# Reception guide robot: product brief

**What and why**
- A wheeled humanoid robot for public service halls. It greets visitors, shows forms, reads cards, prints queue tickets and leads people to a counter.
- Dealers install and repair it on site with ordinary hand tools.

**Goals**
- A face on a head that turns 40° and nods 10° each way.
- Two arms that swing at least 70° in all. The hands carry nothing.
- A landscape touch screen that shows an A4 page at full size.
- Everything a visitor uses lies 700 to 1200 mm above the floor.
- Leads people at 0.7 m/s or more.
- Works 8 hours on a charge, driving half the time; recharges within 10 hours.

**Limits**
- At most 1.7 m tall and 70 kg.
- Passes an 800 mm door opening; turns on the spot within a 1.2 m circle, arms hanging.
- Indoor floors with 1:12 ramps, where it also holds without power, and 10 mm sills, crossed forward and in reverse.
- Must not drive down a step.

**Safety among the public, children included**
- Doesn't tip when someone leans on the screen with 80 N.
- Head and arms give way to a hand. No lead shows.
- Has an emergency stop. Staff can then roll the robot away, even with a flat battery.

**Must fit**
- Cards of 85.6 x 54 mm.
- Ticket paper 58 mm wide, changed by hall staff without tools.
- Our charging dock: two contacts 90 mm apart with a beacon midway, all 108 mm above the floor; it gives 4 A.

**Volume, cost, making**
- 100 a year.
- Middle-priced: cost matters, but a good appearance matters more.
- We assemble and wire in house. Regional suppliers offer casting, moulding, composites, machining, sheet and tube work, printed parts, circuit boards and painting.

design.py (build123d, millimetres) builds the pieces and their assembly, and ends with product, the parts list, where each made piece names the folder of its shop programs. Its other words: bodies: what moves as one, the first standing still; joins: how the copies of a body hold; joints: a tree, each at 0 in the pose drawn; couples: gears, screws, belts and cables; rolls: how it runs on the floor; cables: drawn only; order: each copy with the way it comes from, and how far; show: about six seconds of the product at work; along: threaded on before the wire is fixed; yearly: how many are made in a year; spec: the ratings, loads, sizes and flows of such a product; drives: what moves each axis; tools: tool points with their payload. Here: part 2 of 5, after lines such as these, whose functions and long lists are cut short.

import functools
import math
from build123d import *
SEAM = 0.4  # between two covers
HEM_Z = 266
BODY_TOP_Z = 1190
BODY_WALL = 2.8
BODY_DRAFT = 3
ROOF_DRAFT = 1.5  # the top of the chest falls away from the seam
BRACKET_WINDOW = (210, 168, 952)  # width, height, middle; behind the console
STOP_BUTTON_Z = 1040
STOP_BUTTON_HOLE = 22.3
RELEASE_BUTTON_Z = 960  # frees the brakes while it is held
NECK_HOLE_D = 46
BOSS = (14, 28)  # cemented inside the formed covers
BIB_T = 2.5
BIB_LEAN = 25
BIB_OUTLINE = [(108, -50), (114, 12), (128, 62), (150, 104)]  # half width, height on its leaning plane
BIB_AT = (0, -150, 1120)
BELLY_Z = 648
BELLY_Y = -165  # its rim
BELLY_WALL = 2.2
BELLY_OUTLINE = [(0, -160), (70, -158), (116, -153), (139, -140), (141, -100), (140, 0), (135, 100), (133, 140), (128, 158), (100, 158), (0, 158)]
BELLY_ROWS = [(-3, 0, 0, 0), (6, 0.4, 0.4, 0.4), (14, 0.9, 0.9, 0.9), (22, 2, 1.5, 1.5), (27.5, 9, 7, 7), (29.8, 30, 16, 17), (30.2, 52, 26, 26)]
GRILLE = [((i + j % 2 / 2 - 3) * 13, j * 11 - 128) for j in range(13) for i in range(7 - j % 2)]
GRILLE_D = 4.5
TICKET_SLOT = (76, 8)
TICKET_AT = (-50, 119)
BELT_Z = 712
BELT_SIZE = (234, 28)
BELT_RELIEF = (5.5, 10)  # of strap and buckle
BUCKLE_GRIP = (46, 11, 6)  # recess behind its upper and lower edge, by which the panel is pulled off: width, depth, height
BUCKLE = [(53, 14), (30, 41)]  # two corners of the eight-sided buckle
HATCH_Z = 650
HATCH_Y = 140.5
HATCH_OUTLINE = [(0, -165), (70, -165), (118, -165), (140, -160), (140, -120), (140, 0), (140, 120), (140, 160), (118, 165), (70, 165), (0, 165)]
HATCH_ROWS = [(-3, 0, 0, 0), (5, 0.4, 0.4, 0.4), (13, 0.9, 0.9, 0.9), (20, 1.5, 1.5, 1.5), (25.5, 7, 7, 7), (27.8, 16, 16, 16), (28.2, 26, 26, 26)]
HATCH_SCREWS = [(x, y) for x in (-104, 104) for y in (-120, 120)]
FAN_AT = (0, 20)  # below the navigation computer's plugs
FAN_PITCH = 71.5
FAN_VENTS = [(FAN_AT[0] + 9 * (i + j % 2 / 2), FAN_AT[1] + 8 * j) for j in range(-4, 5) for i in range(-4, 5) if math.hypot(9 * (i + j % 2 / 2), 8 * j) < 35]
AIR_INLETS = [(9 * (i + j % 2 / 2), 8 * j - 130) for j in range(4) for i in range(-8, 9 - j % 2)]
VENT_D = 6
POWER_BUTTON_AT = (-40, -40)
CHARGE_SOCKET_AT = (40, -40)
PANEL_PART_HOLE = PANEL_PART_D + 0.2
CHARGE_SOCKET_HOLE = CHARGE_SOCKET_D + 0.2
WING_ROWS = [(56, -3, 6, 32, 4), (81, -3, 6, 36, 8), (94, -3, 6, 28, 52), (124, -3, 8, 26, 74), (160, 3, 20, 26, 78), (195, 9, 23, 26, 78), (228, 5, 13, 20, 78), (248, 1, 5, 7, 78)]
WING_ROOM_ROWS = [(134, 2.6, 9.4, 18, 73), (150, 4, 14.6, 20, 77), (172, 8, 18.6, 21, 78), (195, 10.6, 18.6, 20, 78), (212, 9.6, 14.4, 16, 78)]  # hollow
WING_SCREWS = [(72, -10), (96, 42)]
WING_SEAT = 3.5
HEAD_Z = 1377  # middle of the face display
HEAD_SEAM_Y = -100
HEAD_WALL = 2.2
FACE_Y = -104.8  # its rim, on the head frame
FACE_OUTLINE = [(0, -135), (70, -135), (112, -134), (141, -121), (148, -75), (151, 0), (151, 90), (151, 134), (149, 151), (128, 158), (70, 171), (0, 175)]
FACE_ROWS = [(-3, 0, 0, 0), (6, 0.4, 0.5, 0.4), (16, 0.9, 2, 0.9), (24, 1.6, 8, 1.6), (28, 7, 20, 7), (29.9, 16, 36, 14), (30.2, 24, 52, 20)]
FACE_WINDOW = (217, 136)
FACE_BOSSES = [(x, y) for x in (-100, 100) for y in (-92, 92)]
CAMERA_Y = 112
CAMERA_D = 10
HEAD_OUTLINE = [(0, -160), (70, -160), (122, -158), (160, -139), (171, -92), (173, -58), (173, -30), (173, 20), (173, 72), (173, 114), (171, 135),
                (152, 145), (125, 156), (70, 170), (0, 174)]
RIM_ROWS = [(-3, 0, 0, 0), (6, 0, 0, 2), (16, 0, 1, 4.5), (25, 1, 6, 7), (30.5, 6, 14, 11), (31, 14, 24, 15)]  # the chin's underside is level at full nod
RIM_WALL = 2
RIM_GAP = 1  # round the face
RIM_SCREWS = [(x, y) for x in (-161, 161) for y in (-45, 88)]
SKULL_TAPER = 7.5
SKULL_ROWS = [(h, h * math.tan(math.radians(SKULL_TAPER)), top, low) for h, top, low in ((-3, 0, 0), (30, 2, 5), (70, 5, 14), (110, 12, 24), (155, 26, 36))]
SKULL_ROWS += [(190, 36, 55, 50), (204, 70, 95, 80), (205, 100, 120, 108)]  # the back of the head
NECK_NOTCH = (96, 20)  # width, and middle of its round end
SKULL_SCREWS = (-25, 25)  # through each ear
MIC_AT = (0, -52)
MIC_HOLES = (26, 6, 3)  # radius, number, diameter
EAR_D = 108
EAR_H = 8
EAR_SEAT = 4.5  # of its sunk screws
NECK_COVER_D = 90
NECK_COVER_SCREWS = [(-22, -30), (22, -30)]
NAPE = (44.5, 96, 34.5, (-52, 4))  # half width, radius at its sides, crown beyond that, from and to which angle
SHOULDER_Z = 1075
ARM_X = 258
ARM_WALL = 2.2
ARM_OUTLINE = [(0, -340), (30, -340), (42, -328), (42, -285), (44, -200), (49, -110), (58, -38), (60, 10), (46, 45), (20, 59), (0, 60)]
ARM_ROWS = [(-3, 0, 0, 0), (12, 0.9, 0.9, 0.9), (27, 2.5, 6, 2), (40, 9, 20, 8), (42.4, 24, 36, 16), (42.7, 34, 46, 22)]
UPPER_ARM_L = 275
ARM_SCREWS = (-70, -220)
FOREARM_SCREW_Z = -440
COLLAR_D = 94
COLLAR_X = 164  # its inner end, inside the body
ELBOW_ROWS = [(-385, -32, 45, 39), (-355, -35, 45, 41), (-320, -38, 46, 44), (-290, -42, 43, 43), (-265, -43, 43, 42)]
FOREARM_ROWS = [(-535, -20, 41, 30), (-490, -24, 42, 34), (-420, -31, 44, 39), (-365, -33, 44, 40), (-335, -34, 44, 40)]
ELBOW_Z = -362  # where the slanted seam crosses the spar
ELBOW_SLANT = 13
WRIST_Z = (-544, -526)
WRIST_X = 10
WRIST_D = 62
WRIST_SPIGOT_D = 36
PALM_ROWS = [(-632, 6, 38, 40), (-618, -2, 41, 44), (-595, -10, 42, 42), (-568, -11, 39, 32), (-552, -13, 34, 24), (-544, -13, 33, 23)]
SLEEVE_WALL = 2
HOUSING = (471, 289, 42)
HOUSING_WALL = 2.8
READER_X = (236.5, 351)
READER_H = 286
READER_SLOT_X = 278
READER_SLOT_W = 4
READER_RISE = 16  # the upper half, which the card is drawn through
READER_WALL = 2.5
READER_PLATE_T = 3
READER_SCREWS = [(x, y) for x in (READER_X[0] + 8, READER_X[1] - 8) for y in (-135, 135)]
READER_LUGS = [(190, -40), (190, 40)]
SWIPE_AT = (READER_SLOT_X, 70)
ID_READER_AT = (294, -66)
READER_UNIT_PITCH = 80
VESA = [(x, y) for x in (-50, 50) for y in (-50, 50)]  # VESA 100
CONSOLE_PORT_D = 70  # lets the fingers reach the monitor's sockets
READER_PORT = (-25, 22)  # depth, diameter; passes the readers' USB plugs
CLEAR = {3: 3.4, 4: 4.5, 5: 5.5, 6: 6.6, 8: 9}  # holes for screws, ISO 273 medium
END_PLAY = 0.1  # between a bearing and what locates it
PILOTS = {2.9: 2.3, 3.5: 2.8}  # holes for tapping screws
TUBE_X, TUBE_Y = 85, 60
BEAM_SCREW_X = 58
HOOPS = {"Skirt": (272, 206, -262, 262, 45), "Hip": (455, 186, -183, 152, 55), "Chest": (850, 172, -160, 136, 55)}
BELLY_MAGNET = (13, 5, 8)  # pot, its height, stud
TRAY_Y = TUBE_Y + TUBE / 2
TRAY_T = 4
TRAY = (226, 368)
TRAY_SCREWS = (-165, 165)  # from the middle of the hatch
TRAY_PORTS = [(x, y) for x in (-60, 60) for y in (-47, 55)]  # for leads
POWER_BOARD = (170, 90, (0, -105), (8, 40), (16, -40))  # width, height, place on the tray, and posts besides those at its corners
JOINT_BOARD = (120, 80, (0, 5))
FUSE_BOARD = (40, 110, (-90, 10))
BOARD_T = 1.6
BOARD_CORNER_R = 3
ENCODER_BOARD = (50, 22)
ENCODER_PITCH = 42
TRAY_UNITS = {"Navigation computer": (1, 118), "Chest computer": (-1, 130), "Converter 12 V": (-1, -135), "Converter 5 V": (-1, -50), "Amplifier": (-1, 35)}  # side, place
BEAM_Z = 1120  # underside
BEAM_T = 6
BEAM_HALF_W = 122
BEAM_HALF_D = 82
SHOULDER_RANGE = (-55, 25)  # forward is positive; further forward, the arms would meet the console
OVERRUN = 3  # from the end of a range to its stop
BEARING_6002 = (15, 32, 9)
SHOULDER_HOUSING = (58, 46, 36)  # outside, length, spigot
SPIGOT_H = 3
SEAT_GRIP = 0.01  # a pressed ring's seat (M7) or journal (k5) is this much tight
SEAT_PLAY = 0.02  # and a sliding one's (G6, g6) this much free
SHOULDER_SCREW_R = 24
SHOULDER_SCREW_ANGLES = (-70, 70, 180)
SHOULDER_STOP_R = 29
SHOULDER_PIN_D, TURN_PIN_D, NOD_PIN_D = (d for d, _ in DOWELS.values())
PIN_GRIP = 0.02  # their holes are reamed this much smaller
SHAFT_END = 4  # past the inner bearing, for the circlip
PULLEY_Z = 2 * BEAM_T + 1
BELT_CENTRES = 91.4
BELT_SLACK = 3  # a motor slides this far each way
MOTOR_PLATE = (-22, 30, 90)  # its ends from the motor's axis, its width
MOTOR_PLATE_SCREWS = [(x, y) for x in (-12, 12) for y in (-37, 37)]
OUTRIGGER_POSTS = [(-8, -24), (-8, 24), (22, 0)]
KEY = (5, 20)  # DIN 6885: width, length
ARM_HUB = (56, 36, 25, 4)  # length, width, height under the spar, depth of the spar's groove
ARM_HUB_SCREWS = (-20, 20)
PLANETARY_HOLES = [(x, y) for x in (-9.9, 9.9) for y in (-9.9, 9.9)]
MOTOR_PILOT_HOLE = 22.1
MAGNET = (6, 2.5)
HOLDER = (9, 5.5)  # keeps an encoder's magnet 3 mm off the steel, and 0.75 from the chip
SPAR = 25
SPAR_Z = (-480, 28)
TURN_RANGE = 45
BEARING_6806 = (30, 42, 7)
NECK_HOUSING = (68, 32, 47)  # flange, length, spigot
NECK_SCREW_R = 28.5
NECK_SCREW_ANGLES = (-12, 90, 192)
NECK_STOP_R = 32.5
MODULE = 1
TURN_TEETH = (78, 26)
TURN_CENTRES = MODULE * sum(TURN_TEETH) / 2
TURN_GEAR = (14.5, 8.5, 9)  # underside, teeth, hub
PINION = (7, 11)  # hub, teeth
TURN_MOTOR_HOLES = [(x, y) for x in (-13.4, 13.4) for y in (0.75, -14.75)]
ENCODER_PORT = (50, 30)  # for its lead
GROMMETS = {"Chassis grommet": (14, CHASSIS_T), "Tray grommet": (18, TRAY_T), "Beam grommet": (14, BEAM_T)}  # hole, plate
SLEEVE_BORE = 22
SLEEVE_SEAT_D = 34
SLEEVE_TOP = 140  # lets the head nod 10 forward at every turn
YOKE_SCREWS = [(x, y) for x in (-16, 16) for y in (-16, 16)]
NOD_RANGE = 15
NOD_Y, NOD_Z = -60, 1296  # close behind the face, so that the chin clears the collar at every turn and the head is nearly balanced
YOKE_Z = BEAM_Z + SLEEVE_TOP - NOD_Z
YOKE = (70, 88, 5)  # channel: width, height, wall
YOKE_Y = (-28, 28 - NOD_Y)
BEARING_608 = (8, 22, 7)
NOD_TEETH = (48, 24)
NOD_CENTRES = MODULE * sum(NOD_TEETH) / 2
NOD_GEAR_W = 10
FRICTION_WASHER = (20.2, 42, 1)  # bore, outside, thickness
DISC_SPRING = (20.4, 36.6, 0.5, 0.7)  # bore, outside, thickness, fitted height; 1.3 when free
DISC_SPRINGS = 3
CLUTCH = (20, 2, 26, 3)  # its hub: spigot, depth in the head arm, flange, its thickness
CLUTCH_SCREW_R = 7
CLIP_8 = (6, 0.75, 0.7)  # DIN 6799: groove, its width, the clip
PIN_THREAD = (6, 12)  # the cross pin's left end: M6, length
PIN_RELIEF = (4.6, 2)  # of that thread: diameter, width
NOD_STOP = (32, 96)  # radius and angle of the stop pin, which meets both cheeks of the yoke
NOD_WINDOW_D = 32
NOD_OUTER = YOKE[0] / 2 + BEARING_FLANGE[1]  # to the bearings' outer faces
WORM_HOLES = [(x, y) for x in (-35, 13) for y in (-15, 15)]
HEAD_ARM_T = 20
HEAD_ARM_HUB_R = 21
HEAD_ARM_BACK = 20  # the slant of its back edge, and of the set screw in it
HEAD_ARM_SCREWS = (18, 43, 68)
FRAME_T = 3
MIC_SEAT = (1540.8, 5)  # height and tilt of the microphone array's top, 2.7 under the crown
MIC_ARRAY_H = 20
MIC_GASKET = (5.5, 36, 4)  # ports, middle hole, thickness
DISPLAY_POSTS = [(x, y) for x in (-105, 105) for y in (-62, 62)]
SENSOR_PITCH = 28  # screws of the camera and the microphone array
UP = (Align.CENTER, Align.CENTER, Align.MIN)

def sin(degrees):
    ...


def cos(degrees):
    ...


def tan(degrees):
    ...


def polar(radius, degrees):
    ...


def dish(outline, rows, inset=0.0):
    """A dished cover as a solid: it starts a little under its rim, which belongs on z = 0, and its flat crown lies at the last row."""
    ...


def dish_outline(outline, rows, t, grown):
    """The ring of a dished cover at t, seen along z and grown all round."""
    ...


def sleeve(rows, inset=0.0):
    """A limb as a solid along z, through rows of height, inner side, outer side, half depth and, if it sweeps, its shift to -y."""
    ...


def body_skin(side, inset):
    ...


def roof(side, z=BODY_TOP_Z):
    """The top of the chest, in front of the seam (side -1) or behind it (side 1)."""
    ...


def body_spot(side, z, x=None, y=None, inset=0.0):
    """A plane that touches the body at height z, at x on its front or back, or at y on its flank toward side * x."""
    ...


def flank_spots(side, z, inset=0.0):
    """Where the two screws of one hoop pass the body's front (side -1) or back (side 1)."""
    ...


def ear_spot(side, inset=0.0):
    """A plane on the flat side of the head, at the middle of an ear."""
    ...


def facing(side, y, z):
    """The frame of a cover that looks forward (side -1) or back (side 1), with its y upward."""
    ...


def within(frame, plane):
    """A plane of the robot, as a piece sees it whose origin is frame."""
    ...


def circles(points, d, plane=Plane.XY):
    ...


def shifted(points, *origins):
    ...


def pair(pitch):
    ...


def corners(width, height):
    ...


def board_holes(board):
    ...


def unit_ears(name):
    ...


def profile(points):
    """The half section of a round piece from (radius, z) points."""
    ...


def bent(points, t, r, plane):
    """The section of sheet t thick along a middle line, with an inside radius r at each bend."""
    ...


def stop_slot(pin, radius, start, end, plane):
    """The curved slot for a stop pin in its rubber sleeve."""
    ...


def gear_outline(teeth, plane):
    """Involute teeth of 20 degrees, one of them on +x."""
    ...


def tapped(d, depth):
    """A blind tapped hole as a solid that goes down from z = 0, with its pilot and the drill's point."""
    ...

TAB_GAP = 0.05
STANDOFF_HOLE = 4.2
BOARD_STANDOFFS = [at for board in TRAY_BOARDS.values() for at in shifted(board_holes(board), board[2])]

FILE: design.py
TRAY_FIXINGS = [(x, y) for x in (-TUBE_X, TUBE_X) for y in TRAY_SCREWS]


@functools.cache
def make_board_tray():
    with BuildPart() as tray:
        with BuildSketch():
            RectangleRounded(*TRAY, 8)
            add(circles(TRAY_FIXINGS, 4.2), mode=Mode.SUBTRACT)
            add(circles(BOARD_STANDOFFS, STANDOFF_HOLE), mode=Mode.SUBTRACT)
            add(circles(TRAY_PORTS, GROMMETS["Tray grommet"][0]), mode=Mode.SUBTRACT)
            add(circles(HATCH_SCREWS + [p for name, (_, y) in TRAY_UNITS.items() for p in shifted(unit_ears(name), (0, y))], 4), mode=Mode.SUBTRACT)
        extrude(amount=TRAY_T)
    return tray.part


def bare_board(size, holes):
    with BuildPart() as board:
        with BuildSketch():
            RectangleRounded(size[0], size[1], BOARD_CORNER_R)
            add(circles(holes, 3.2), mode=Mode.SUBTRACT)
        extrude(amount=BOARD_T)
    return board.part


@functools.cache
def make_power_board():
    return bare_board(POWER_BOARD, board_holes(POWER_BOARD))


@functools.cache
def make_joint_board():
    return bare_board(JOINT_BOARD, board_holes(JOINT_BOARD))


@functools.cache
def make_fuse_board():
    return bare_board(FUSE_BOARD, board_holes(FUSE_BOARD))


@functools.cache
def make_encoder_board():
    """The angle chip sits in the middle of its underside, over the magnet."""
    return bare_board(ENCODER_BOARD, pair(ENCODER_PITCH))


# ---- Shoulder beam and its drives ----
def shoulder_frame(side, beam_z=BEAM_Z):
    """On the inside of the beam's leg: z runs outward along the shaft, x down to the motor."""
    return Plane((side * BEAM_HALF_W, 0, SHOULDER_Z - BEAM_Z + beam_z), x_dir=(0, 0, -1), z_dir=(side, 0, 0))


def shoulder_clocking(side):
    """The middle of the arm's swing in that frame."""
    return -side * sum(SHOULDER_RANGE) / 2


TURN_MOTOR = Location((0, TURN_CENTRES, 0), (0, 0, 180))
NECK_SCREWS = [polar(NECK_SCREW_R, a) for a in NECK_SCREW_ANGLES]
BEAM_SCREWS = [(x, y) for x in (-BEAM_SCREW_X, BEAM_SCREW_X) for y in (-TUBE_Y, TUBE_Y)]


@functools.cache
def make_shoulder_beam():
    x, low = BEAM_HALF_W + BEAM_T / 2, SHOULDER_Z - BELT_CENTRES - 32 - BEAM_Z
    with BuildPart() as beam:
        extrude(bent([(-x, low), (-x, BEAM_T / 2), (x, BEAM_T / 2), (x, low)], BEAM_T, 9, Plane.XZ), amount=BEAM_HALF_D, both=True)
        with BuildSketch(Plane.YZ) as legs:
            Polygon((-MOTOR_PLATE[2] / 2, low), (MOTOR_PLATE[2] / 2, low), (BEAM_HALF_D, -30), (BEAM_HALF_D, BEAM_T), (-BEAM_HALF_D, BEAM_T), (-BEAM_HALF_D, -30), align=None)
            fillet(legs.vertices().group_by(Axis.Y)[0], 12)
        extrude(amount=x + BEAM_T, both=True, mode=Mode.INTERSECT)
        with BuildSketch():
            Circle(NECK_HOUSING[2] / 2 + 0.15)
            add(stop_slot(TURN_PIN_D, NECK_STOP_R, -90 - TURN_RANGE - OVERRUN, -90 + TURN_RANGE + OVERRUN, Plane.XY))
            add(circles(NECK_SCREWS, CLEAR[4]))
            add(circles(BEAM_SCREWS, CLEAR[6]))
            add(circles([(0, TURN_CENTRES)], 12.3))
            add(circles([(x, TURN_CENTRES - y) for x, y in TURN_MOTOR_HOLES], CLEAR[3]))
            add(circles(shifted(pair(ENCODER_PITCH), (0, TURN_CENTRES)), 3))
            add(circles([ENCODER_PORT], GROMMETS["Beam grommet"][0]))
        extrude(amount=BEAM_T, mode=Mode.SUBTRACT)
        for side in (1, -1):
            middle, half = shoulder_clocking(side), (SHOULDER_RANGE[1] - SHOULDER_RANGE[0]) / 2 + OVERRUN
            with BuildSketch(shoulder_frame(side, 0)):
                Circle(SHOULDER_HOUSING[2] / 2 + 0.15)
                add(stop_slot(SHOULDER_PIN_D, SHOULDER_STOP_R, middle - half, middle + half, Plane.XY))
                add(circles([polar(SHOULDER_SCREW_R, middle + a) for a in SHOULDER_SCREW_ANGLES], CLEAR[4]))
                add(circles(shifted(MOTOR_PLATE_SCREWS, (BELT_CENTRES, 0)), 4))
                with Locations((BELT_CENTRES, 0)):  # the motor slides in it
                    SlotCenterToCenter(2 * BELT_SLACK, 37.5)
            extrude(amount=BEAM_T, mode=Mode.SUBTRACT)
    return beam.part


@functools.cache
def make_motor_plate():
    """Carries a shoulder motor, and slides on the outside of the beam's leg to tighten the belt; its four screws stay in reach."""
    near, far, wide = MOTOR_PLATE
    with BuildPart() as plate:
        with BuildSketch():
            with Locations(((near + far) / 2, 0)):
                RectangleRounded(far - near, wide, 8)
            Circle(MOTOR_PILOT_HOLE / 2, mode=Mode.SUBTRACT)
            add(circles(PLANETARY_HOLES, CLEAR[3]), mode=Mode.SUBTRACT)
            add(circles(OUTRIGGER_POSTS, 4), mode=Mode.SUBTRACT)
            with Locations(*MOTOR_PLATE_SCREWS):
                SlotCenterToCenter(2 * BELT_SLACK, CLEAR[4] + 0.5, mode=Mode.SUBTRACT)
        extrude(amount=BEAM_T)
    return plate.part


@functools.cache
def make_outrigger():
    """Holds the small pulley's outer bearing, which takes two thirds of the belt's pull off the gearbox."""
    with BuildPart() as plate:
        with BuildSketch() as outline:
            Polygon((-18, -30), (2, -30), (29, -8), (29, 8), (2, 30), (-18, 30), align=None)
            fillet(outline.vertices(), 6)
            Circle(NOD_SEAT_D / 2, mode=Mode.SUBTRACT)
            add(circles(OUTRIGGER_POSTS, CLEAR[4]), mode=Mode.SUBTRACT)
        extrude(amount=BEAM_T)
        chamfer(plate.faces().sort_by(Axis.Z)[-1].edges().filter_by(GeomType.CIRCLE).sort_by(SortBy.RADIUS)[-1], 0.5)
    return plate.part


def bearing_housing(outside, bearing, length, spigot):
    """The half section of a housing with a bearing seat at each end; z = 0 is the face that bears on the beam."""
    near, far, web, width = (bearing[1] + SEAT_PLAY) / 2, (bearing[1] - SEAT_GRIP) / 2, bearing[1] / 2 - 2, bearing[2]
    bore = [(near + 0.5, SPIGOT_H), (near, SPIGOT_H - 0.5), (near, SPIGOT_H - width), (web, SPIGOT_H - width),
            (web, width - length), (far, width - length), (far, 0.5 - length), (far + 0.5, -length)]
    return bore + outside + [(spigot / 2, 0), (spigot / 2, SPIGOT_H - 0.5), (spigot / 2 - 0.5, SPIGOT_H)]


SHOULDER_HOUSING_SECTION = bearing_housing([(SHOULDER_HOUSING[0] / 2 - 0.5, -SHOULDER_HOUSING[1]), (SHOULDER_HOUSING[0] / 2, 0.5 - SHOULDER_HOUSING[1]),
                                            (SHOULDER_HOUSING[0] / 2, 0)], BEARING_6002, *SHOULDER_HOUSING[1:])
NECK_HOUSING_SECTION = bearing_housing([(24, -NECK_HOUSING[1]), (24.5, 0.5 - NECK_HOUSING[1]), (24.5, -8), (NECK_HOUSING[0] / 2, -8), (NECK_HOUSING[0] / 2, 0)],
                                       BEARING_6806, *NECK_HOUSING[1:])


@functools.cache
def make_shoulder_housing():
    with BuildPart() as housing:
        revolve(profile(SHOULDER_HOUSING_SECTION), Axis.Z)
        with Locations(*[polar(SHOULDER_SCREW_R, a) for a in SHOULDER_SCREW_ANGLES]):
            add(tapped(4, 10), mode=Mode.SUBTRACT)
        with Locations(*[Location((0, x, -SHOULDER_HOUSING[1]), (180, 0, 0)) for x, _ in pair(ENCODER_PITCH)]):
            add(tapped(3, 8), mode=Mode.SUBTRACT)
    return housing.part


@functools.cache
def make_neck_housing():
    with BuildPart() as housing:
        revolve(profile(NECK_HOUSING_SECTION), Axis.Z)
        extrude(circles(NECK_SCREWS, 4), amount=-8, mode=Mode.SUBTRACT)
    return housing.part


SHAFT_R = BEARING_6002[0] / 2
SHAFT_LOW = -SHOULDER_HOUSING[1] - SHAFT_END
SHAFT_TOP = ARM_X - BEAM_HALF_W - SPAR / 2  # the arm's spar butts on it
KEYWAYS = (PULLEY_Z + 14, SHAFT_TOP - ARM_HUB[2] / 2 - 1)  # their middles, under pulley and arm hub
SHAFT_THREAD_L = 14
CLIP_15 = (14.3, 1.1, 1)  # DIN 471: groove, its width, the clip
CLIP_30 = (28.6, 1.6, 1.5)


def journals(bearing, low):
    """The half section of a shaft from its end at low up to its shoulder: a sliding journal, then the seat of the pressed bearing."""
    slide, grip, step = (bearing[0] - SEAT_PLAY) / 2, (bearing[0] + SEAT_GRIP) / 2, SPIGOT_H - bearing[2]
    return [(slide - 0.5, low), (slide, low + 0.5), (slide, step - 1), (grip, step), (grip, SPIGOT_H)]


SHOULDER_SHAFT = [(0, SHAFT_LOW), *journals(BEARING_6002, SHAFT_LOW), (9.5, SPIGOT_H), (9.5, PULLEY_Z),
                  (SHAFT_R - 0.01, PULLEY_Z), (SHAFT_R - 0.01, SHAFT_TOP - 0.5), (SHAFT_R - 0.51, SHAFT_TOP), (0, SHAFT_TOP)]


def clip_groove(clip, top):
    """The half section of a circlip's groove, under the bearing that ends at top."""
    top -= END_PLAY
    return profile([(clip[0] / 2, top), (clip[0] / 2, top - clip[1]), (clip[0], top - clip[1]), (clip[0], top)])


@functools.cache
def make_shoulder_shaft():
    with BuildPart() as shaft:
        revolve(profile(SHOULDER_SHAFT), Axis.Z)
        revolve(clip_groove(CLIP_15, -SHOULDER_HOUSING[1]), Axis.Z, mode=Mode.SUBTRACT)
        extrude(circles([(0, 0)], MAGNET[0] + 0.1, Plane.XY.offset(SHAFT_LOW)), amount=MAGNET[1], mode=Mode.SUBTRACT)
        with BuildSketch(Plane.YZ.offset(3 - SHAFT_R)):  # keyways, 3 deep
            with Locations(*[(0, z) for z in KEYWAYS]):
                SlotOverall(KEY[1], KEY[0], rotation=90)
        extrude(amount=-4, mode=Mode.SUBTRACT)
        with Locations((0, 0, SHAFT_TOP)):
            add(tapped(5, SHAFT_THREAD_L), mode=Mode.SUBTRACT)
    return shaft.part


HOLDER_SPIGOT = 2.2
MAGNET_HOLDER = [(0, -HOLDER_SPIGOT), (MAGNET[0] / 2 - 0.3, -HOLDER_SPIGOT), (MAGNET[0] / 2, 0.3 - HOLDER_SPIGOT), (MAGNET[0] / 2, 0), (HOLDER[0] / 2, 0), (HOLDER[0] / 2, HOLDER[1]),
                 (MAGNET[0] / 2 + 0.05, HOLDER[1]), (MAGNET[0] / 2 + 0.05, HOLDER[1] - MAGNET[1]), (0, HOLDER[1] - MAGNET[1])]


@functools.cache
def make_magnet_holder():
    """Its spigot is glued into the end of a shaft, which lies on z = 0."""
    with BuildPart() as holder:
        revolve(profile(MAGNET_HOLDER), Axis.Z)
    return holder.part


SLEEVE_LOW = -NECK_HOUSING[1] - 5
SLEEVE_STEP = sum(TURN_GEAR)
NECK_SLEEVE = [(SLEEVE_BORE / 2, SLEEVE_LOW), *journals(BEARING_6806, SLEEVE_LOW), (SLEEVE_SEAT_D / 2 - 0.52, SPIGOT_H),
               (SLEEVE_SEAT_D / 2 - 0.02, SPIGOT_H + 0.5), (SLEEVE_SEAT_D / 2 - 0.02, SLEEVE_STEP), (18, SLEEVE_STEP), (18, SLEEVE_TOP - 8), (28, SLEEVE_TOP - 8),
               (28, SLEEVE_TOP), (SLEEVE_BORE / 2, SLEEVE_TOP)]
SLEEVE_FLAT = (16, SLEEVE_STEP - TURN_GEAR[2] / 2, 6)  # from the axis, middle, width


@functools.cache
def make_neck_sleeve():
    with BuildPart() as neck:
        revolve(profile(NECK_SLEEVE), Axis.Z)
        revolve(clip_groove(CLIP_30, -NECK_HOUSING[1]), Axis.Z, mode=Mode.SUBTRACT)
        with Locations((0, -SLEEVE_FLAT[0] - 2, SLEEVE_FLAT[1])):  # for the gear's set screw
            Box(20, 4, SLEEVE_FLAT[2], mode=Mode.SUBTRACT)
        extrude(circles(YOKE_SCREWS, 4, Plane.XY.offset(SLEEVE_TOP)), amount=-8, mode=Mode.SUBTRACT)
    return neck.part


def gear_blank(teeth, bore, hub_d, face, hub):
    """The half section of a gear before hobbing: the teeth from z = 0, then the hub."""
    tip, top = MODULE * (teeth / 2 + 1), face + hub
    return [(bore / 2, 0.4), (bore / 2 + 0.4, 0), (tip, 0), (tip, face), (hub_d / 2, face), (hub_d / 2, top - 0.4), (hub_d / 2 - 0.4, top), (bore / 2, top)]


TURN_GEAR_BLANK = gear_blank(TURN_TEETH[0], SLEEVE_SEAT_D, 48, *TURN_GEAR[1:])
NOD_GEAR_BLANK = [(CLUTCH[0] / 2, 0.4), (CLUTCH[0] / 2 + 0.4, 0), *gear_blank(NOD_TEETH[0], 0, 0, NOD_GEAR_W, 0)[2:4], (CLUTCH[0] / 2, NOD_GEAR_W)]
TURN_PINION_BLANK = gear_blank(TURN_TEETH[1], 6.03, 16, *PINION[::-1])
NOD_PINION_BLANK = gear_blank(NOD_TEETH[1], 8.03, 18, *PINION[::-1])
PINION_SCREW_Z = PINION[1] + PINION[0] / 2


def gear(blank, teeth):
    with BuildPart() as wheel:
        revolve(profile(blank), Axis.Z)
        with BuildSketch():
            Circle(MODULE * teeth)
            add(gear_outline(teeth, Plane.XY), mode=Mode.SUBTRACT)
        extrude(amount=blank[3][1], mode=Mode.SUBTRACT)
    return wheel.part


@functools.cache
def make_turn_gear():
    with BuildPart() as wheel:
        add(gear(TURN_GEAR_BLANK, TURN_TEETH[0]))
        extrude(circles([(NECK_STOP_R, 0)], TURN_PIN_D - PIN_GRIP), amount=TURN_GEAR[1], mode=Mode.SUBTRACT)
        extrude(circles([(0, SLEEVE_FLAT[1] - TURN_GEAR[0])], 5, Plane.YZ), amount=30, mode=Mode.SUBTRACT)
    return wheel.part


@functools.cache
def make_nod_gear():
    """Runs on the clutch hub, and drives the head through its friction washer."""
    return gear(NOD_GEAR_BLANK, NOD_TEETH[0])


def pinion(blank, teeth):
    with BuildPart() as wheel:
        add(gear(blank, teeth))
        extrude(circles([(0, PINION_SCREW_Z)], 4, Plane.XZ), amount=-12, mode=Mode.SUBTRACT)
    return wheel.part


@functools.cache
def make_turn_pinion():
    return pinion(TURN_PINION_BLANK, TURN_TEETH[1])


@functools.cache
def make_nod_pinion():
    return pinion(NOD_PINION_BLANK, NOD_TEETH[1])


# ---- Nod drive ----
WORM_SCREWS = [(NOD_CENTRES + y, -x) for x, y in WORM_HOLES]  # y, z
NOD_SEAT_D = BEARING_608[1] - SEAT_GRIP
NOD_PIN_AT = polar(*NOD_STOP)
NOD_WINDOW_AT = polar(NOD_STOP[0] * cos(NOD_RANGE + OVERRUN), NOD_STOP[1])


@functools.cache
def make_yoke():
    """A length of channel; its origin is the nod axis. The small holes of the right cheek pass the key to the motor's screws."""
    wide, high, wall = YOKE
    with BuildPart() as yoke:
        with Locations((0, sum(YOKE_Y) / 2, YOKE_Z)):
            Box(wide, YOKE_Y[1] - YOKE_Y[0], high, align=UP)
        with Locations((0, 0, YOKE_Z + wall)):
            Box(wide - 2 * wall, 300, high, align=UP, mode=Mode.SUBTRACT)
        with BuildSketch(Plane((0, -NOD_Y, YOKE_Z))):
            Circle(SLEEVE_BORE / 2)
            add(circles(YOKE_SCREWS, CLEAR[4]))
            add(circles(NECK_COVER_SCREWS, CLEAR[3]))
        extrude(amount=wall, mode=Mode.SUBTRACT)
        with BuildSketch(Plane.YZ):
            Circle(NOD_SEAT_D / 2)
            add(circles(WORM_SCREWS, CLEAR[4]))
            add(circles([(NOD_CENTRES, 0)], 13.1))
            add(circles([NOD_WINDOW_AT], NOD_WINDOW_D))
        extrude(amount=wide, mode=Mode.SUBTRACT)
        with BuildSketch(Plane.YZ):
            Circle(NOD_SEAT_D / 2)
            add(circles(WORM_SCREWS, 8))
            add(circles([NOD_WINDOW_AT], NOD_WINDOW_D))
            add(circles(pair(ENCODER_PITCH), 3))
        extrude(amount=-wide, mode=Mode.SUBTRACT)
        chamfer([e for e in yoke.edges().filter_by(GeomType.CIRCLE) if abs(e.radius - NOD_SEAT_D / 2) < 0.001 and abs(e.arc_center.X) > wide / 2 - 1], 0.5)
    return yoke.part


PIN_R = BEARING_608[0] / 2 - 0.01
PIN_HEAD_R = 6
PIN_SHOULDER_Z = NOD_OUTER - 0.5  # inside the left bearing, so that the nut takes up the channel's width
PIN_Z = (-YOKE[0] / 2 - SHAFT_END, PIN_SHOULDER_Z + PIN_THREAD[1])
PIN_CLIP_Z = BEARING_608[2] - NOD_OUTER + END_PLAY
CROSS_PIN = [(0, PIN_Z[0]), (PIN_HEAD_R, PIN_Z[0]), (PIN_HEAD_R, -NOD_OUTER), (PIN_R, -NOD_OUTER), (PIN_R, PIN_SHOULDER_Z - 0.5), (PIN_R - 0.5, PIN_SHOULDER_Z),
             (PIN_THREAD[0] / 2, PIN_SHOULDER_Z), (PIN_THREAD[0] / 2, PIN_Z[1] - 0.7), (PIN_THREAD[0] / 2 - 0.7, PIN_Z[1]), (0, PIN_Z[1])]
PIN_GROOVE = (3.5, 4.2)  # for the head arm's set screw: radius, width


@functools.cache
def make_cross_pin():
    """Its head and a clip locate it in the right bearing. A lock nut, run up to the left one until the play is gone, keeps both flanges on the yoke's cheeks."""
    with BuildPart() as pin:
        revolve(profile(CROSS_PIN), Axis.Z)
        extrude(circles([(0, 0)], MAGNET[0] + 0.1, Plane.XY.offset(PIN_Z[0])), amount=MAGNET[1], mode=Mode.SUBTRACT)
        for r, low, wide in ((CLIP_8[0] / 2, PIN_CLIP_Z, CLIP_8[1]), (PIN_GROOVE[0], -PIN_GROOVE[1] / 2, PIN_GROOVE[1]),
                             (PIN_RELIEF[0] / 2, PIN_SHOULDER_Z, PIN_RELIEF[1])):
            revolve(profile([(r, low), (PIN_HEAD_R, low), (PIN_HEAD_R, low + wide), (r, low + wide)]), Axis.Z, mode=Mode.SUBTRACT)
    return pin.part


CLUTCH_STACK = FRICTION_WASHER[2] + NOD_GEAR_W + DISC_SPRING[3] + (DISC_SPRINGS - 1) * DISC_SPRING[2]
CLUTCH_R = CLUTCH[0] / 2 - 0.02
CLUTCH_HUB = [(4.1, -CLUTCH[1]), (CLUTCH_R - 0.4, -CLUTCH[1]), (CLUTCH_R, 0.4 - CLUTCH[1]), (CLUTCH_R, CLUTCH_STACK), (CLUTCH[2] / 2, CLUTCH_STACK),
              (CLUTCH[2] / 2, CLUTCH_STACK + CLUTCH[3]), (4.1, CLUTCH_STACK + CLUTCH[3])]
CLUTCH_SCREWS = [polar(CLUTCH_SCREW_R, a + HEAD_ARM_BACK) for a in (60, 180, 300)]


@functools.cache
def make_clutch_hub():
    """Screwed home in the head arm, whose face lies on z = 0, it sets the disc springs' height."""
    with BuildPart() as hub:
        revolve(profile(CLUTCH_HUB), Axis.Z)
        extrude(circles(CLUTCH_SCREWS, 3.2), amount=CLUTCH_STACK + CLUTCH[3], both=True, mode=Mode.SUBTRACT)
    return hub.part


HEAD_ARM_FOOT = FACE_Y + FRAME_T - NOD_Y
HEAD_ARM_SET_SCREW = Plane.YZ.rotated((0, 0, HEAD_ARM_BACK))


@functools.cache
def make_head_arm():
    """Reaches from the cross pin to the head frame; x runs back and y up from the nod axis."""
    low, high, r = HEAD_ARM_SCREWS[0] - 10, HEAD_ARM_SCREWS[-1] + 10, HEAD_ARM_HUB_R
    back = [((r - y * sin(HEAD_ARM_BACK)) / cos(HEAD_ARM_BACK), y) for y in (-r, NOD_STOP[0] + 14)]
    with BuildPart() as arm:
        with BuildSketch() as outline:
            Polygon((HEAD_ARM_FOOT, low), (-10, -r), *back, (HEAD_ARM_FOOT + 18, high), (HEAD_ARM_FOOT, high), align=None)
            fillet([v for v in outline.vertices() if v.X > HEAD_ARM_FOOT + 1], 16)
            fillet([v for v in outline.vertices() if v.X < HEAD_ARM_FOOT + 1], 2)
            Circle(BEARING_608[0] / 2, mode=Mode.SUBTRACT)
            add(circles([NOD_PIN_AT], NOD_PIN_D - PIN_GRIP), mode=Mode.SUBTRACT)
        extrude(amount=HEAD_ARM_T / 2, both=True)
        chamfer([edge for bore in arm.faces().sort_by(Axis.Z)[0].inner_wires() for edge in bore.edges()], 0.5)
        extrude(circles([(0, 0)], CLUTCH[0], Plane.XY.offset(HEAD_ARM_T / 2)), amount=-CLUTCH[1], mode=Mode.SUBTRACT)
        with Locations(*[(x, y, HEAD_ARM_T / 2 - CLUTCH[1]) for x, y in CLUTCH_SCREWS]):
            add(tapped(3, 12), mode=Mode.SUBTRACT)
        extrude(circles([(0, 0)], 4, HEAD_ARM_SET_SCREW), amount=r + 1, mode=Mode.SUBTRACT)
        with Locations(*[Location((HEAD_ARM_FOOT, y, 0), (0, -90, 0)) for y in HEAD_ARM_SCREWS]):
            add(tapped(5, 12), mode=Mode.SUBTRACT)
    return arm.part


# ---- Head ----
FACE = facing(-1, FACE_Y, HEAD_Z)
RIM = facing(-1, HEAD_SEAM_Y - SEAM, HEAD_Z)
SKULL = facing(1, HEAD_SEAM_Y, HEAD_Z)
FRAME_SCREWS = [(0, NOD_Z + y - HEAD_Z) for y in HEAD_ARM_SCREWS]
CAMERA_SCREWS = shifted(pair(SENSOR_PITCH), (0, CAMERA_Y))
MICROPHONES = Location((*MIC_AT, MIC_SEAT[0]), (-MIC_SEAT[1], 0, 0)) * Pos(0, 0, -MIC_ARRAY_H)


@functools.cache
def make_head_frame():
    """Its origin lies behind the middle of the display. The sides carry the back of the head, the top the microphones."""
    t, r = FRAME_T, 4
    with BuildPart() as frame:
        with BuildSketch() as outline:
            Polygon((-120, -106), (120, -106), (152, -62), (152, 100), (46, 128), (-46, 128), (-152, 100), (-152, -62), align=None)
            fillet(outline.vertices(), 10)
            with Locations(*[(x - math.copysign(8, x), y) for x, y in RIM_SCREWS]):
                RectangleRounded(28, 14, 4)
            with Locations((-58, 4), (58, 4)):
                RectangleRounded(64, 130, 12, mode=Mode.SUBTRACT)
            with Locations((0, -106)):  # keeps a finger's room to the yoke
                RectangleRounded(84, 52, 10, mode=Mode.SUBTRACT)
            add(circles(FACE_BOSSES, CLEAR[4]), mode=Mode.SUBTRACT)
            add(circles(FRAME_SCREWS, CLEAR[5]), mode=Mode.SUBTRACT)
            add(circles(RIM_SCREWS + DISPLAY_POSTS + CAMERA_SCREWS, CLEAR[3]), mode=Mode.SUBTRACT)
            add(circles([(0, CAMERA_Y - 4)], 10), mode=Mode.SUBTRACT)  # the camera's lead
        extrude(amount=-t)
        for side in (1, -1):
            spot = within(FACE, ear_spot(side, HEAD_WALL + TAB_GAP + t / 2))
            knee, tip = (spot.origin.X + side * (z - spot.origin.Z) * tan(SKULL_TAPER) for z in (-t / 2, spot.origin.Z - 36))
            path = [(side * 140, -t / 2), (knee, -t / 2), (tip, spot.origin.Z - 36)]
            extrude(bent(path, t, r, Plane.XZ.offset(-spot.origin.Y)), amount=26, both=True)
            extrude(circles([(x, 0) for x in SKULL_SCREWS], 3, spot), amount=t, both=True, mode=Mode.SUBTRACT)
        shelf = within(FACE, Plane(MICROPHONES * Pos(0, 0, -t / 2)))
        knee, tip = (shelf.origin.Y + (z - shelf.origin.Z) * tan(MIC_SEAT[1]) for z in (-t / 2, shelf.origin.Z - 20))
        extrude(bent([(124, -t / 2), (knee, -t / 2), (tip, shelf.origin.Z - 20)], t, r, Plane.YZ), amount=28, both=True)
        extrude(circles(pair(SENSOR_PITCH), CLEAR[3], shelf), amount=t, both=True, mode=Mode.SUBTRACT)
    return frame.part


def dished_cover(outline, rows, wall):
    with BuildPart() as cover:
        add(dish(outline, rows))
        split(bisect_by=Plane.XY)
        add(dish(outline, rows, wall), mode=Mode.SUBTRACT)
    return cover.part


@functools.cache
def make_face_cover():
    with BuildPart() as face:
        add(dished_cover(FACE_OUTLINE, FACE_ROWS, HEAD_WALL))
        split(bisect_by=Plane.XY.offset(SEAM / 2))
        with BuildSketch():
            RectangleRounded(*FACE_WINDOW, 3.5)
            add(circles([(0, CAMERA_Y)], CAMERA_D))
        extrude(amount=40, mode=Mode.SUBTRACT)
    return face.part


def face_room(grown):
    """What the face takes of the rim: its outline, carried on upward."""
    with BuildSketch() as room:
        add(dish_outline(FACE_OUTLINE, FACE_ROWS, 0, grown))
        with Locations((0, 70)):
            Rectangle(2 * (FACE_OUTLINE[5][0] + grown + 0.3), 150, align=(Align.CENTER, Align.MIN))
    return room.sketch


@functools.cache
def make_face_rim():
    """The white band round cheeks and chin: a channel that is open to the back."""
    seat = RIM.origin.Y - FACE_Y
    strip = seat - SEAM / 2  # it runs on over the crown, between the face and the back of the head
    with BuildPart() as channel:
        add(dish(HEAD_OUTLINE, RIM_ROWS, RIM_WALL))
        with BuildSketch(Plane.XY.offset(seat)):
            add(face_room(RIM_GAP + RIM_WALL))
            add(circles(RIM_SCREWS, 8))
        extrude(amount=40, mode=Mode.SUBTRACT)
    with BuildPart() as rim:
        add(dish(HEAD_OUTLINE, RIM_ROWS))
        split(bisect_by=Plane.XY)
        extrude(dish_outline(FACE_OUTLINE, FACE_ROWS, 0, 0), amount=strip, dir=(0, 0, 1))
        add(channel.part, mode=Mode.SUBTRACT)
        with BuildSketch(Plane.XY.offset(strip)):
            add(face_room(RIM_GAP))
        extrude(amount=40, mode=Mode.SUBTRACT)
        extrude(circles(RIM_SCREWS, PILOTS[2.9], Plane.XY.offset(seat)), amount=12, mode=Mode.SUBTRACT)
    return rim.part


MIC_PORTS = [polar(MIC_HOLES[0], k * 360 / MIC_HOLES[1]) for k in range(MIC_HOLES[1])]
MIC_POINTS = shifted(MIC_PORTS, MIC_AT)


@functools.cache
def make_microphone_gasket():
    """Seals each microphone to its own hole in the crown, which squeezes it by a third."""
    with BuildPart() as gasket:
        with BuildSketch():
            Circle(MIC_HOLES[0] + 6)
            Circle(MIC_GASKET[1] / 2, mode=Mode.SUBTRACT)
            add(circles(MIC_PORTS, MIC_GASKET[0]), mode=Mode.SUBTRACT)
        extrude(amount=MIC_GASKET[2])
    return gasket.part

@functools.cache
def make_head_back():
    with BuildPart() as back:
        add(dished_cover(HEAD_OUTLINE, SKULL_ROWS, HEAD_WALL))
        with BuildSketch(within(SKULL, Plane.XY.offset(HEAD_Z - 110))):
            SlotCenterPoint((0, HEAD_SEAM_Y), (0, NECK_NOTCH[1]), NECK_NOTCH[0])
        extrude(amount=-70, mode=Mode.SUBTRACT)
        extrude(circles(MIC_POINTS, MIC_HOLES[2], within(SKULL, Plane.XY.offset(HEAD_Z + 140))), amount=50, mode=Mode.SUBTRACT)
        for side in (1, -1):
            extrude(circles([(x, 0) for x in SKULL_SCREWS], CLEAR[4], within(SKULL, ear_spot(side))), amount=6, both=True, mode=Mode.SUBTRACT)
    return back.part


@functools.cache
def make_ear():
    """Its two screws hold the back of the head as well."""
    r = EAR_D / 2
    with BuildPart() as ear:
        revolve(profile([(0, EAR_H), (0, EAR_H - 2), (r - 12, EAR_H - 2), (r - 10, 0), (r, 0), (r - 3, EAR_H)]), Axis.Z)
        fillet(ear.edges().group_by(Axis.Z)[-1].filter_by(GeomType.CIRCLE), 4)
        screws = [(x, 0) for x in SKULL_SCREWS]
        extrude(circles(screws, 12), amount=EAR_H - 1)
        extrude(circles(screws, CLEAR[3] + 0.2), amount=EAR_H, mode=Mode.SUBTRACT)
        extrude(circles(screws, 6.6, Plane.XY.offset(EAR_SEAT)), amount=EAR_H, mode=Mode.SUBTRACT)
    return ear.part


def nape(inset):
    """In the neck cover's frame."""
    half, radius, crown, (start, end) = NAPE
    axis = Vector(0, NOD_Y, -YOKE_Z)
    with BuildPart() as solid:
        with BuildSketch(Plane(axis, x_dir=(1, 0, 0), z_dir=(0, -sin(start), cos(start)))):
            with Locations((0, radius)):
                Ellipse(half - inset, crown - inset)
                split(bisect_by=Plane.ZX.offset(radius))
                Rectangle(2 * (half - inset), radius / 2, align=(Align.CENTER, Align.MAX))
        revolve(axis=Axis(axis, (1, 0, 0)), revolution_arc=end - start + inset)
        split(bisect_by=Plane.ZX)
    return solid.part


@functools.cache
def make_neck_cover():
    """Hangs under the yoke, round the sleeve's flange, and rises behind it; its origin is the yoke's underside."""
    r, low, wall, behind = NECK_COVER_D / 2, BODY_TOP_Z + 2 - BEAM_Z - SLEEVE_TOP, 2, NOD_Y + YOKE_Y[1] + 1
    with BuildPart() as room:
        extrude(circles([(0, 0)], 2 * (r - wall)), amount=low)
        add(nape(wall))
        with Locations((0, behind + wall, -3)):
            Box(200, 200, 100, align=(Align.CENTER, Align.MAX, Align.MIN), mode=Mode.SUBTRACT)
    with BuildPart() as cover:
        revolve(profile([(0, 0), (0, low), (r, low), (r, -2), (r - 2, 0)]), Axis.Z)
        add(nape(0))
        split(bisect_by=Plane.XY.offset(low))
        with Locations((0, behind, 0)):
            Box(200, 200, 100, align=(Align.CENTER, Align.MAX, Align.MIN), mode=Mode.SUBTRACT)
        add(room.part, mode=Mode.SUBTRACT)
        extrude(circles([(0, 0)], 56.8), amount=-3, mode=Mode.SUBTRACT)
        extrude(circles(NECK_COVER_SCREWS, 8), amount=-11)
        extrude(circles(NECK_COVER_SCREWS, PILOTS[2.9]), amount=-11, mode=Mode.SUBTRACT)
    return cover.part


# ---- Body covers ----
BELLY = facing(-1, BELLY_Y, BELLY_Z)
BAFFLE = BELLY.offset(-BELLY_MAGNET[1])
HATCH = facing(1, HATCH_Y, HATCH_Z)
TRAY_PLANE = facing(1, TRAY_Y, HATCH_Z)
SHOULDER_HOLE_D = COLLAR_D + 4
PANEL_GAP = 1.5


def wing_screws(side):
    return [(s * x, y) for s in (-1, 1) for x, y in WING_SCREWS if y * side > 0]


def body_half(side):
    with BuildPart() as half:
        add(body_skin(side, 0))
        split(bisect_by=facing(side, side * SEAM / 2, 0))
        split(bisect_by=Plane.XY.offset(HEM_Z))
        add(body_skin(side, BODY_WALL), mode=Mode.SUBTRACT)
        extrude(circles([(0, SHOULDER_Z)], SHOULDER_HOLE_D, Plane.YZ), amount=250, both=True, mode=Mode.SUBTRACT)
        extrude(circles([(0, 0)], NECK_HOLE_D, Plane.XY.offset(BODY_TOP_Z)), amount=8, both=True, mode=Mode.SUBTRACT)
        extrude(circles(wing_screws(side), CLEAR[4], roof(side)), amount=8, both=True, mode=Mode.SUBTRACT)
        for spot in (spot for z, *_ in HOOPS.values() for spot in flank_spots(side, z)):
            extrude(circles([(0, 0)], 5, spot), amount=6, both=True, mode=Mode.SUBTRACT)
    return half.part


@functools.cache
def make_body_front():
    with BuildPart() as front:
        add(body_half(-1))
        extrude(BELLY * dish_outline(BELLY_OUTLINE, BELLY_ROWS, 0.1, PANEL_GAP), amount=50, both=True, mode=Mode.SUBTRACT)
        with BuildSketch(facing(-1, 0, BRACKET_WINDOW[2])):
            RectangleRounded(*BRACKET_WINDOW[:2], 12)
        extrude(amount=250, mode=Mode.SUBTRACT)
    return front.part


STOP_BUTTON = body_spot(1, STOP_BUTTON_Z, x=0)
RELEASE_BUTTON = body_spot(1, RELEASE_BUTTON_Z, x=0)


@functools.cache
def make_body_back():
    with BuildPart() as back:
        add(body_half(1))
        extrude(HATCH * dish_outline(HATCH_OUTLINE, HATCH_ROWS, 0.1, PANEL_GAP), amount=50, both=True, mode=Mode.SUBTRACT)
        extrude(circles([(0, 0)], STOP_BUTTON_HOLE, STOP_BUTTON), amount=8, both=True, mode=Mode.SUBTRACT)
        extrude(circles([(0, 0)], PANEL_PART_HOLE, RELEASE_BUTTON), amount=8, both=True, mode=Mode.SUBTRACT)
    return back.part


@functools.cache
def make_bib():
    """The blue trim of the upper chest, taped onto the body's front."""
    with BuildPart() as bib:
        with BuildSketch(Plane(BIB_AT, x_dir=(1, 0, 0), z_dir=(0, -cos(BIB_LEAN), sin(BIB_LEAN)))):
            with BuildLine():
                left, right = Spline(*BIB_OUTLINE), Spline(*[(-x, y) for x, y in BIB_OUTLINE])
                Line(left @ 0, right @ 0)
                Line(left @ 1, right @ 1)
            make_face()
        extrude(amount=-170)
        add(body_skin(-1, -BIB_T), mode=Mode.INTERSECT)
        add(body_skin(-1, -TAB_GAP), mode=Mode.SUBTRACT)
    return bib.part


@functools.cache
def make_belly_panel():
    with BuildPart() as panel:
        add(dished_cover(BELLY_OUTLINE, BELLY_ROWS, BELLY_WALL))
        with BuildSketch():
            add(circles(GRILLE, GRILLE_D))
            with Locations(TICKET_AT):
                SlotOverall(*TICKET_SLOT)
        extrude(amount=40, mode=Mode.SUBTRACT)
    return panel.part


@functools.cache
def make_belt():
    """The white belt and buckle, glued on the belly panel; it shares that panel's origin."""
    crown = BELLY_ROWS[-1][0]
    with BuildPart() as belt:
        with BuildSketch(Plane.XY.offset(crown - 8)):
            with Locations((0, BELT_Z - BELLY_Z)):
                Trapezoid(*BELT_SIZE, 80)
        extrude(amount=8 + BELT_RELIEF[0])
        with BuildSketch(Plane.XY.offset(crown - 8)) as buckle:
            with Locations((0, BELT_Z - BELLY_Z)):
                Polygon(*[(u * x, v * y) for u, v in ((1, 1), (-1, 1), (-1, -1), (1, -1)) for x, y in BUCKLE[::u * v]], align=None)
            fillet(buckle.vertices(), 10)
        extrude(amount=8 + BELT_RELIEF[1])
        chamfer(belt.edges().group_by(Axis.Z)[-1], 2)
        with BuildSketch(Plane.XY.offset(crown + BELT_RELIEF[1])):
            with Locations((0, BELT_Z - BELLY_Z)):
                Ellipse(32, 24)
        extrude(amount=-1.5, mode=Mode.SUBTRACT)
        with BuildSketch(Plane.XY.offset(crown + BUCKLE_GRIP[2])):
            with Locations(*[(0, BELT_Z - BELLY_Z + way * BUCKLE[1][1]) for way in (1, -1)]):
                RectangleRounded(BUCKLE_GRIP[0], 2 * BUCKLE_GRIP[1], 5)
        extrude(amount=-crown, mode=Mode.SUBTRACT)
        add(dish(BELLY_OUTLINE, BELLY_ROWS, -TAB_GAP), mode=Mode.SUBTRACT)
    return belt.part


FAN_SCREWS = shifted(corners(FAN_PITCH, FAN_PITCH), FAN_AT)


@functools.cache
def make_hatch():
    with BuildPart() as hatch:
        add(dished_cover(HATCH_OUTLINE, HATCH_ROWS, BELLY_WALL))
        with BuildSketch():
            add(circles(FAN_VENTS + AIR_INLETS, VENT_D))
            add(circles(HATCH_SCREWS + FAN_SCREWS, CLEAR[4]))
            add(circles([POWER_BUTTON_AT], PANEL_PART_HOLE))
            add(circles([CHARGE_SOCKET_AT], CHARGE_SOCKET_HOLE))
        extrude(amount=40, mode=Mode.SUBTRACT)
    return hatch.part


@functools.cache
def make_left_collar_wing():
    """Lies across the seam on top of the chest, and ties front and back together."""
    outward = Plane((0, 0, 0), x_dir=(0, 0, 1), z_dir=(1, 0, 0))
    with BuildPart() as wing:
        add(outward * sleeve(WING_ROWS))
        add(outward * sleeve(WING_ROOM_ROWS), mode=Mode.SUBTRACT)
        reach, _, top, _, sweep = WING_ROOM_ROWS[2]
        extrude(circles([(reach, sweep)], 14), amount=top - 5, mode=Mode.SUBTRACT)  # lets the powder out
        with BuildSketch(Plane.YZ):
            Polygon((0, 0), (-120, -120 * tan(ROOF_DRAFT)), (0, -40), (120, -120 * tan(ROOF_DRAFT)), align=None)
        extrude(amount=WING_ROWS[-1][0], mode=Mode.SUBTRACT)
        for x, y in WING_SCREWS:
            plane = roof(math.copysign(1, y), 0)
            extrude(circles([(x, y)], CLEAR[4], plane), amount=20, both=True, mode=Mode.SUBTRACT)
            extrude(circles([(x, y)], 8.5, plane.offset(WING_SEAT)), amount=20, mode=Mode.SUBTRACT)
    return wing.part


@functools.cache
def make_right_collar_wing():
    with BuildPart() as wing:
        add(mirror(make_left_collar_wing(), Plane.YZ, mode=Mode.PRIVATE))
    return wing.part


def boss_section(bore):
    r, length = BOSS[0] / 2, BOSS[1]
    return [(bore / 2, 0), (r, 0), (r, length - 0.5), (r - 0.5, length), (bore / 2, length)]


BOSS_THREAD_L = 14


@functools.cache
def make_shell_boss():
    """Its foot is cemented inside a formed cover; M4 at its free end."""
    with BuildPart() as boss:
        revolve(profile(boss_section(3.3)), Axis.Z)
        extrude(circles([(0, 0)], 4, Plane.XY.offset(BOSS[1])), amount=-BOSS_THREAD_L, mode=Mode.SUBTRACT)
    return boss.part


@functools.cache
def make_shell_spacer():
    with BuildPart() as spacer:
        revolve(profile(boss_section(CLEAR[4])), Axis.Z)
    return spacer.part


# ---- Console ----
def console_skin(inset):
    """The housing as a solid, from a little in front of its rim."""
    past = 4
    with BuildPart() as skin:
        with BuildSketch(Plane.XY.offset(past)):
            grown = past * tan(BODY_DRAFT) - inset
            RectangleRounded(HOUSING[0] + 2 * grown, HOUSING[1] + 2 * grown, 9 + grown)
        extrude(amount=inset - HOUSING[2] - past, taper=BODY_DRAFT)
        fillet(skin.edges().group_by(Axis.Z)[0], 6 - inset)
    return skin.part


@functools.cache
def make_console_housing():
    with BuildPart() as housing:
        add(console_skin(0))
        split(bisect_by=Plane.XY, keep=Keep.BOTTOM)
        add(console_skin(HOUSING_WALL), mode=Mode.SUBTRACT)
        with BuildSketch():
            Circle(CONSOLE_PORT_D / 2)
            add(circles(VESA + READER_LUGS, CLEAR[4]))
        extrude(amount=-HOUSING[2], mode=Mode.SUBTRACT)
        extrude(circles([(0, READER_PORT[0])], READER_PORT[1], Plane.YZ), amount=HOUSING[0], mode=Mode.SUBTRACT)
    return housing.part


READER_MID, READER_W = sum(READER_X) / 2, READER_X[1] - READER_X[0]
READER_UNIT_SCREWS = [(x, y + v) for x, y in (SWIPE_AT, ID_READER_AT) for v, _ in pair(READER_UNIT_PITCH)]


def reader_skin(inset):
    with BuildPart() as skin:
        with BuildSketch(Plane.YZ.offset(READER_MID)) as side:
            y, z = READER_H / 2 - inset, -HOUSING[2] - inset
            Polygon((-y, z), (y, z), (y, READER_RISE - inset), (inset, READER_RISE - inset), (inset, -inset), (-y, -inset), align=None)
            fillet([v for v in side.vertices() if v.Y > z + 1 and (v.Y > 1 or v.X < -1)], 6 - inset)
        extrude(amount=READER_W / 2 - inset, both=True)
    return skin.part


@functools.cache
def make_reader_case():
    with BuildPart() as case:
        add(reader_skin(0))
        fillet([e for f in case.faces().filter_by(Axis.X) for e in f.edges() if e.center().Z > 1 - HOUSING[2]], 2)
        add(reader_skin(READER_WALL), mode=Mode.SUBTRACT)
        with BuildSketch(Plane.XY.offset(-HOUSING[2])):
            with Locations(*READER_SCREWS):
                RectangleRounded(12, 12, 3)
        extrude(amount=14)
        extrude(circles(READER_SCREWS, PILOTS[2.9], Plane.XY.offset(-HOUSING[2])), amount=14, mode=Mode.SUBTRACT)
        with BuildSketch(Plane.YZ):  # open to the back, so that the case goes on over the leads
            SlotCenterPoint((0, -HOUSING[2]), (0, READER_PORT[0]), READER_PORT[1])
        extrude(amount=READER_MID, mode=Mode.SUBTRACT)
        with Locations((READER_SLOT_X, 0, 1)):
            Box(READER_SLOT_W, READER_H + 2, READER_RISE, align=UP, mode=Mode.SUBTRACT)
    return case.part


@functools.cache
def make_reader_plate():
    """The reader's back, with a tongue that is screwed behind the screen."""
    with BuildPart() as plate:
        with BuildSketch():
            with Locations((READER_MID, 0)):
                RectangleRounded(READER_W, READER_H, 2)
            with Locations((READER_LUGS[0][0] + 20, 0)):
                RectangleRounded(80, 120, 8)
            add(circles(READER_LUGS, CLEAR[4]), mode=Mode.SUBTRACT)
            add(circles(READER_SCREWS + READER_UNIT_SCREWS, CLEAR[3]), mode=Mode.SUBTRACT)
        extrude(amount=-READER_PLATE_T)
    return plate.part


# ---- Arms ----
ARM_OUTSIDE = Plane((0, 0, 0), x_dir=(0, 1, 0), z_dir=(1, 0, 0))
ARM_INSIDE = Plane((0, 0, 0), x_dir=(0, -1, 0), z_dir=(-1, 0, 0))
ELBOW_SEAM = Plane((0, 0, ELBOW_Z), x_dir=(0, 1, 0), z_dir=(-sin(ELBOW_SLANT), 0, cos(ELBOW_SLANT)))
SPAR_WALL = 3
ARM_HOLE_D = 21  # passes the shaft with its key
SPAR_SCREWS = [(0, z) for z in (0, *ARM_HUB_SCREWS)]  # into shaft and hub


@functools.cache
def make_arm_spar():
    with BuildPart() as spar:
        with BuildSketch(Plane.XY.offset(SPAR_Z[0])):
            Rectangle(SPAR, SPAR)
            Rectangle(SPAR - 2 * SPAR_WALL, SPAR - 2 * SPAR_WALL, mode=Mode.SUBTRACT)
        extrude(amount=SPAR_Z[1] - SPAR_Z[0])
        extrude(circles([(0, z) for z in ARM_SCREWS], CLEAR[4], Plane.YZ), amount=SPAR, both=True, mode=Mode.SUBTRACT)
        extrude(circles(SPAR_SCREWS, CLEAR[5], Plane.YZ), amount=-SPAR, mode=Mode.SUBTRACT)
        extrude(circles(SPAR_SCREWS, 10, Plane.YZ), amount=SPAR, mode=Mode.SUBTRACT)  # pass those screws' heads
        extrude(circles([(0, FOREARM_SCREW_Z)], PILOTS[3.5], Plane.YZ), amount=-SPAR, mode=Mode.SUBTRACT)
    return spar.part


HUB_KEYWAY = SHAFT_R + 2.3


@functools.cache
def make_arm_hub():
    """Keyed on the shoulder shaft, with the spar screwed into its groove; x runs up the arm."""
    long, wide, high, groove = ARM_HUB
    with BuildPart() as hub:
        with BuildSketch():
            RectangleRounded(long, wide, 4)
            Circle(SHAFT_R, mode=Mode.SUBTRACT)
        extrude(amount=high + groove)
        chamfer(hub.edges().filter_by(GeomType.CIRCLE).group_by(Axis.Z)[0].sort_by(SortBy.RADIUS)[-1], 0.5)
        with Locations((0, 0, high)):
            Box(long, SPAR + 0.3, groove, align=UP, mode=Mode.SUBTRACT)
        Box(HUB_KEYWAY, KEY[0], high, align=(Align.MIN, Align.CENTER, Align.MIN), mode=Mode.SUBTRACT)
        with Locations(*[(x, 0, high) for x in ARM_HUB_SCREWS]):
            add(tapped(5, SHAFT_THREAD_L), mode=Mode.SUBTRACT)
    return hub.part


def upper_arm_half(holes, d):
    with BuildPart() as half:
        add(dished_cover(ARM_OUTLINE, ARM_ROWS, ARM_WALL))
        split(bisect_by=Plane.XY.offset(SEAM / 2))
        split(bisect_by=Plane.XZ.offset(UPPER_ARM_L), keep=Keep.BOTTOM)
        extrude(circles(holes, d), amount=50, mode=Mode.SUBTRACT)
    return half.part


@functools.cache
def make_upper_arm_outside():
    return upper_arm_half([(0, z) for z in ARM_SCREWS], CLEAR[4])


@functools.cache
def make_upper_arm_inside():
    return upper_arm_half([(0, 0)], ARM_HOLE_D)


@functools.cache
def make_shoulder_collar():
    """Glued to the inside of the upper arm, whose origin it shares; it turns in the body's opening."""
    end = ARM_X - COLLAR_X
    with BuildPart() as collar:
        revolve(profile([(ARM_HOLE_D / 2, end), (ARM_HOLE_D / 2, end - 2), (COLLAR_D / 2 - 2.5, end - 2), (COLLAR_D / 2 - 2.5, 20), (COLLAR_D / 2, 20),
                         (COLLAR_D / 2, end - 1), (COLLAR_D / 2 - 1, end)]), Axis.Z)
        add(dish(ARM_OUTLINE, ARM_ROWS, -TAB_GAP), mode=Mode.SUBTRACT)
    return collar.part


def spar_socket(plane):
    with BuildSketch(plane) as socket:
        Rectangle(SPAR + 0.5, SPAR + 0.5)
    return socket.sketch


@functools.cache
def make_elbow():
    with BuildPart() as room:
        add(sleeve(ELBOW_ROWS, SLEEVE_WALL))
        split(bisect_by=ELBOW_SEAM.offset(SLEEVE_WALL))
    with BuildPart() as elbow:
        add(sleeve(ELBOW_ROWS))
        split(bisect_by=ELBOW_SEAM)
        split(bisect_by=Plane.XY.offset(-UPPER_ARM_L - SEAM), keep=Keep.BOTTOM)
        add(room.part, mode=Mode.SUBTRACT)
        extrude(spar_socket(Plane.XY.offset(ELBOW_Z)), amount=12, both=True, mode=Mode.SUBTRACT)
    return elbow.part


@functools.cache
def make_forearm():
    """Slides onto the spar; one screw from the inner side draws its bulkhead against the spar."""
    with BuildPart() as room:
        add(sleeve(FOREARM_ROWS, SLEEVE_WALL))
        split(bisect_by=Plane.XY.offset(WRIST_Z[1] + SLEEVE_WALL))
        with Locations((0, 0, FOREARM_SCREW_Z)):
            Box(100, 100, 3, mode=Mode.SUBTRACT)
            Box(SPAR + 6, SPAR + 6, 50, mode=Mode.SUBTRACT)
        extrude(circles([(0, FOREARM_SCREW_Z)], 13, Plane.YZ), amount=-50, mode=Mode.SUBTRACT)
    with BuildPart() as forearm:
        add(sleeve(FOREARM_ROWS))
        split(bisect_by=ELBOW_SEAM, keep=Keep.BOTTOM)
        split(bisect_by=Plane.XY.offset(WRIST_Z[1]))
        add(room.part, mode=Mode.SUBTRACT)
        extrude(spar_socket(Plane((0.25, 0, FOREARM_SCREW_Z))), amount=30, both=True, mode=Mode.SUBTRACT)
        extrude(circles([(0, FOREARM_SCREW_Z)], 4, Plane.YZ), amount=-50, mode=Mode.SUBTRACT)
        extrude(circles([(0, FOREARM_SCREW_Z)], 8.5, Plane.YZ.offset(-SPAR / 2 - 4)), amount=-30, mode=Mode.SUBTRACT)
        extrude(circles([(WRIST_X, 0)], WRIST_SPIGOT_D + 0.4, Plane.XY.offset(WRIST_Z[1])), amount=4, mode=Mode.SUBTRACT)
    return forearm.part


@functools.cache
def make_wrist_ring():
    """Its spigots locate forearm and hand; its origin is its middle."""
    r, half, spigot = WRIST_D / 2, (WRIST_Z[1] - WRIST_Z[0]) / 2, WRIST_SPIGOT_D / 2
    upper = [(r, half - 2), (r - 2, half), (spigot, half), (spigot, half + 4), (spigot - 1, half + 5), (spigot - 3, half + 5), (spigot - 3, half - 3), (r - 3, half - 4)]
    with BuildPart() as ring:
        revolve(profile(upper + [(x, -z) for x, z in upper[::-1]]), Axis.Z)
    return ring.part


def finger(length):
    """Hangs from the knuckles, and curls a little toward the body."""
    top = PALM_ROWS[0][0]
    return sleeve([(top - length, 14, 20, 3), (top - length + 3, 9, 24, 7.5), (top - length + 14, 12, 29, 8.5), (top - length / 2, 16, 34, 9),
                   (top, 14, 33, 8.5), (top + 6, 14, 31, 8)])
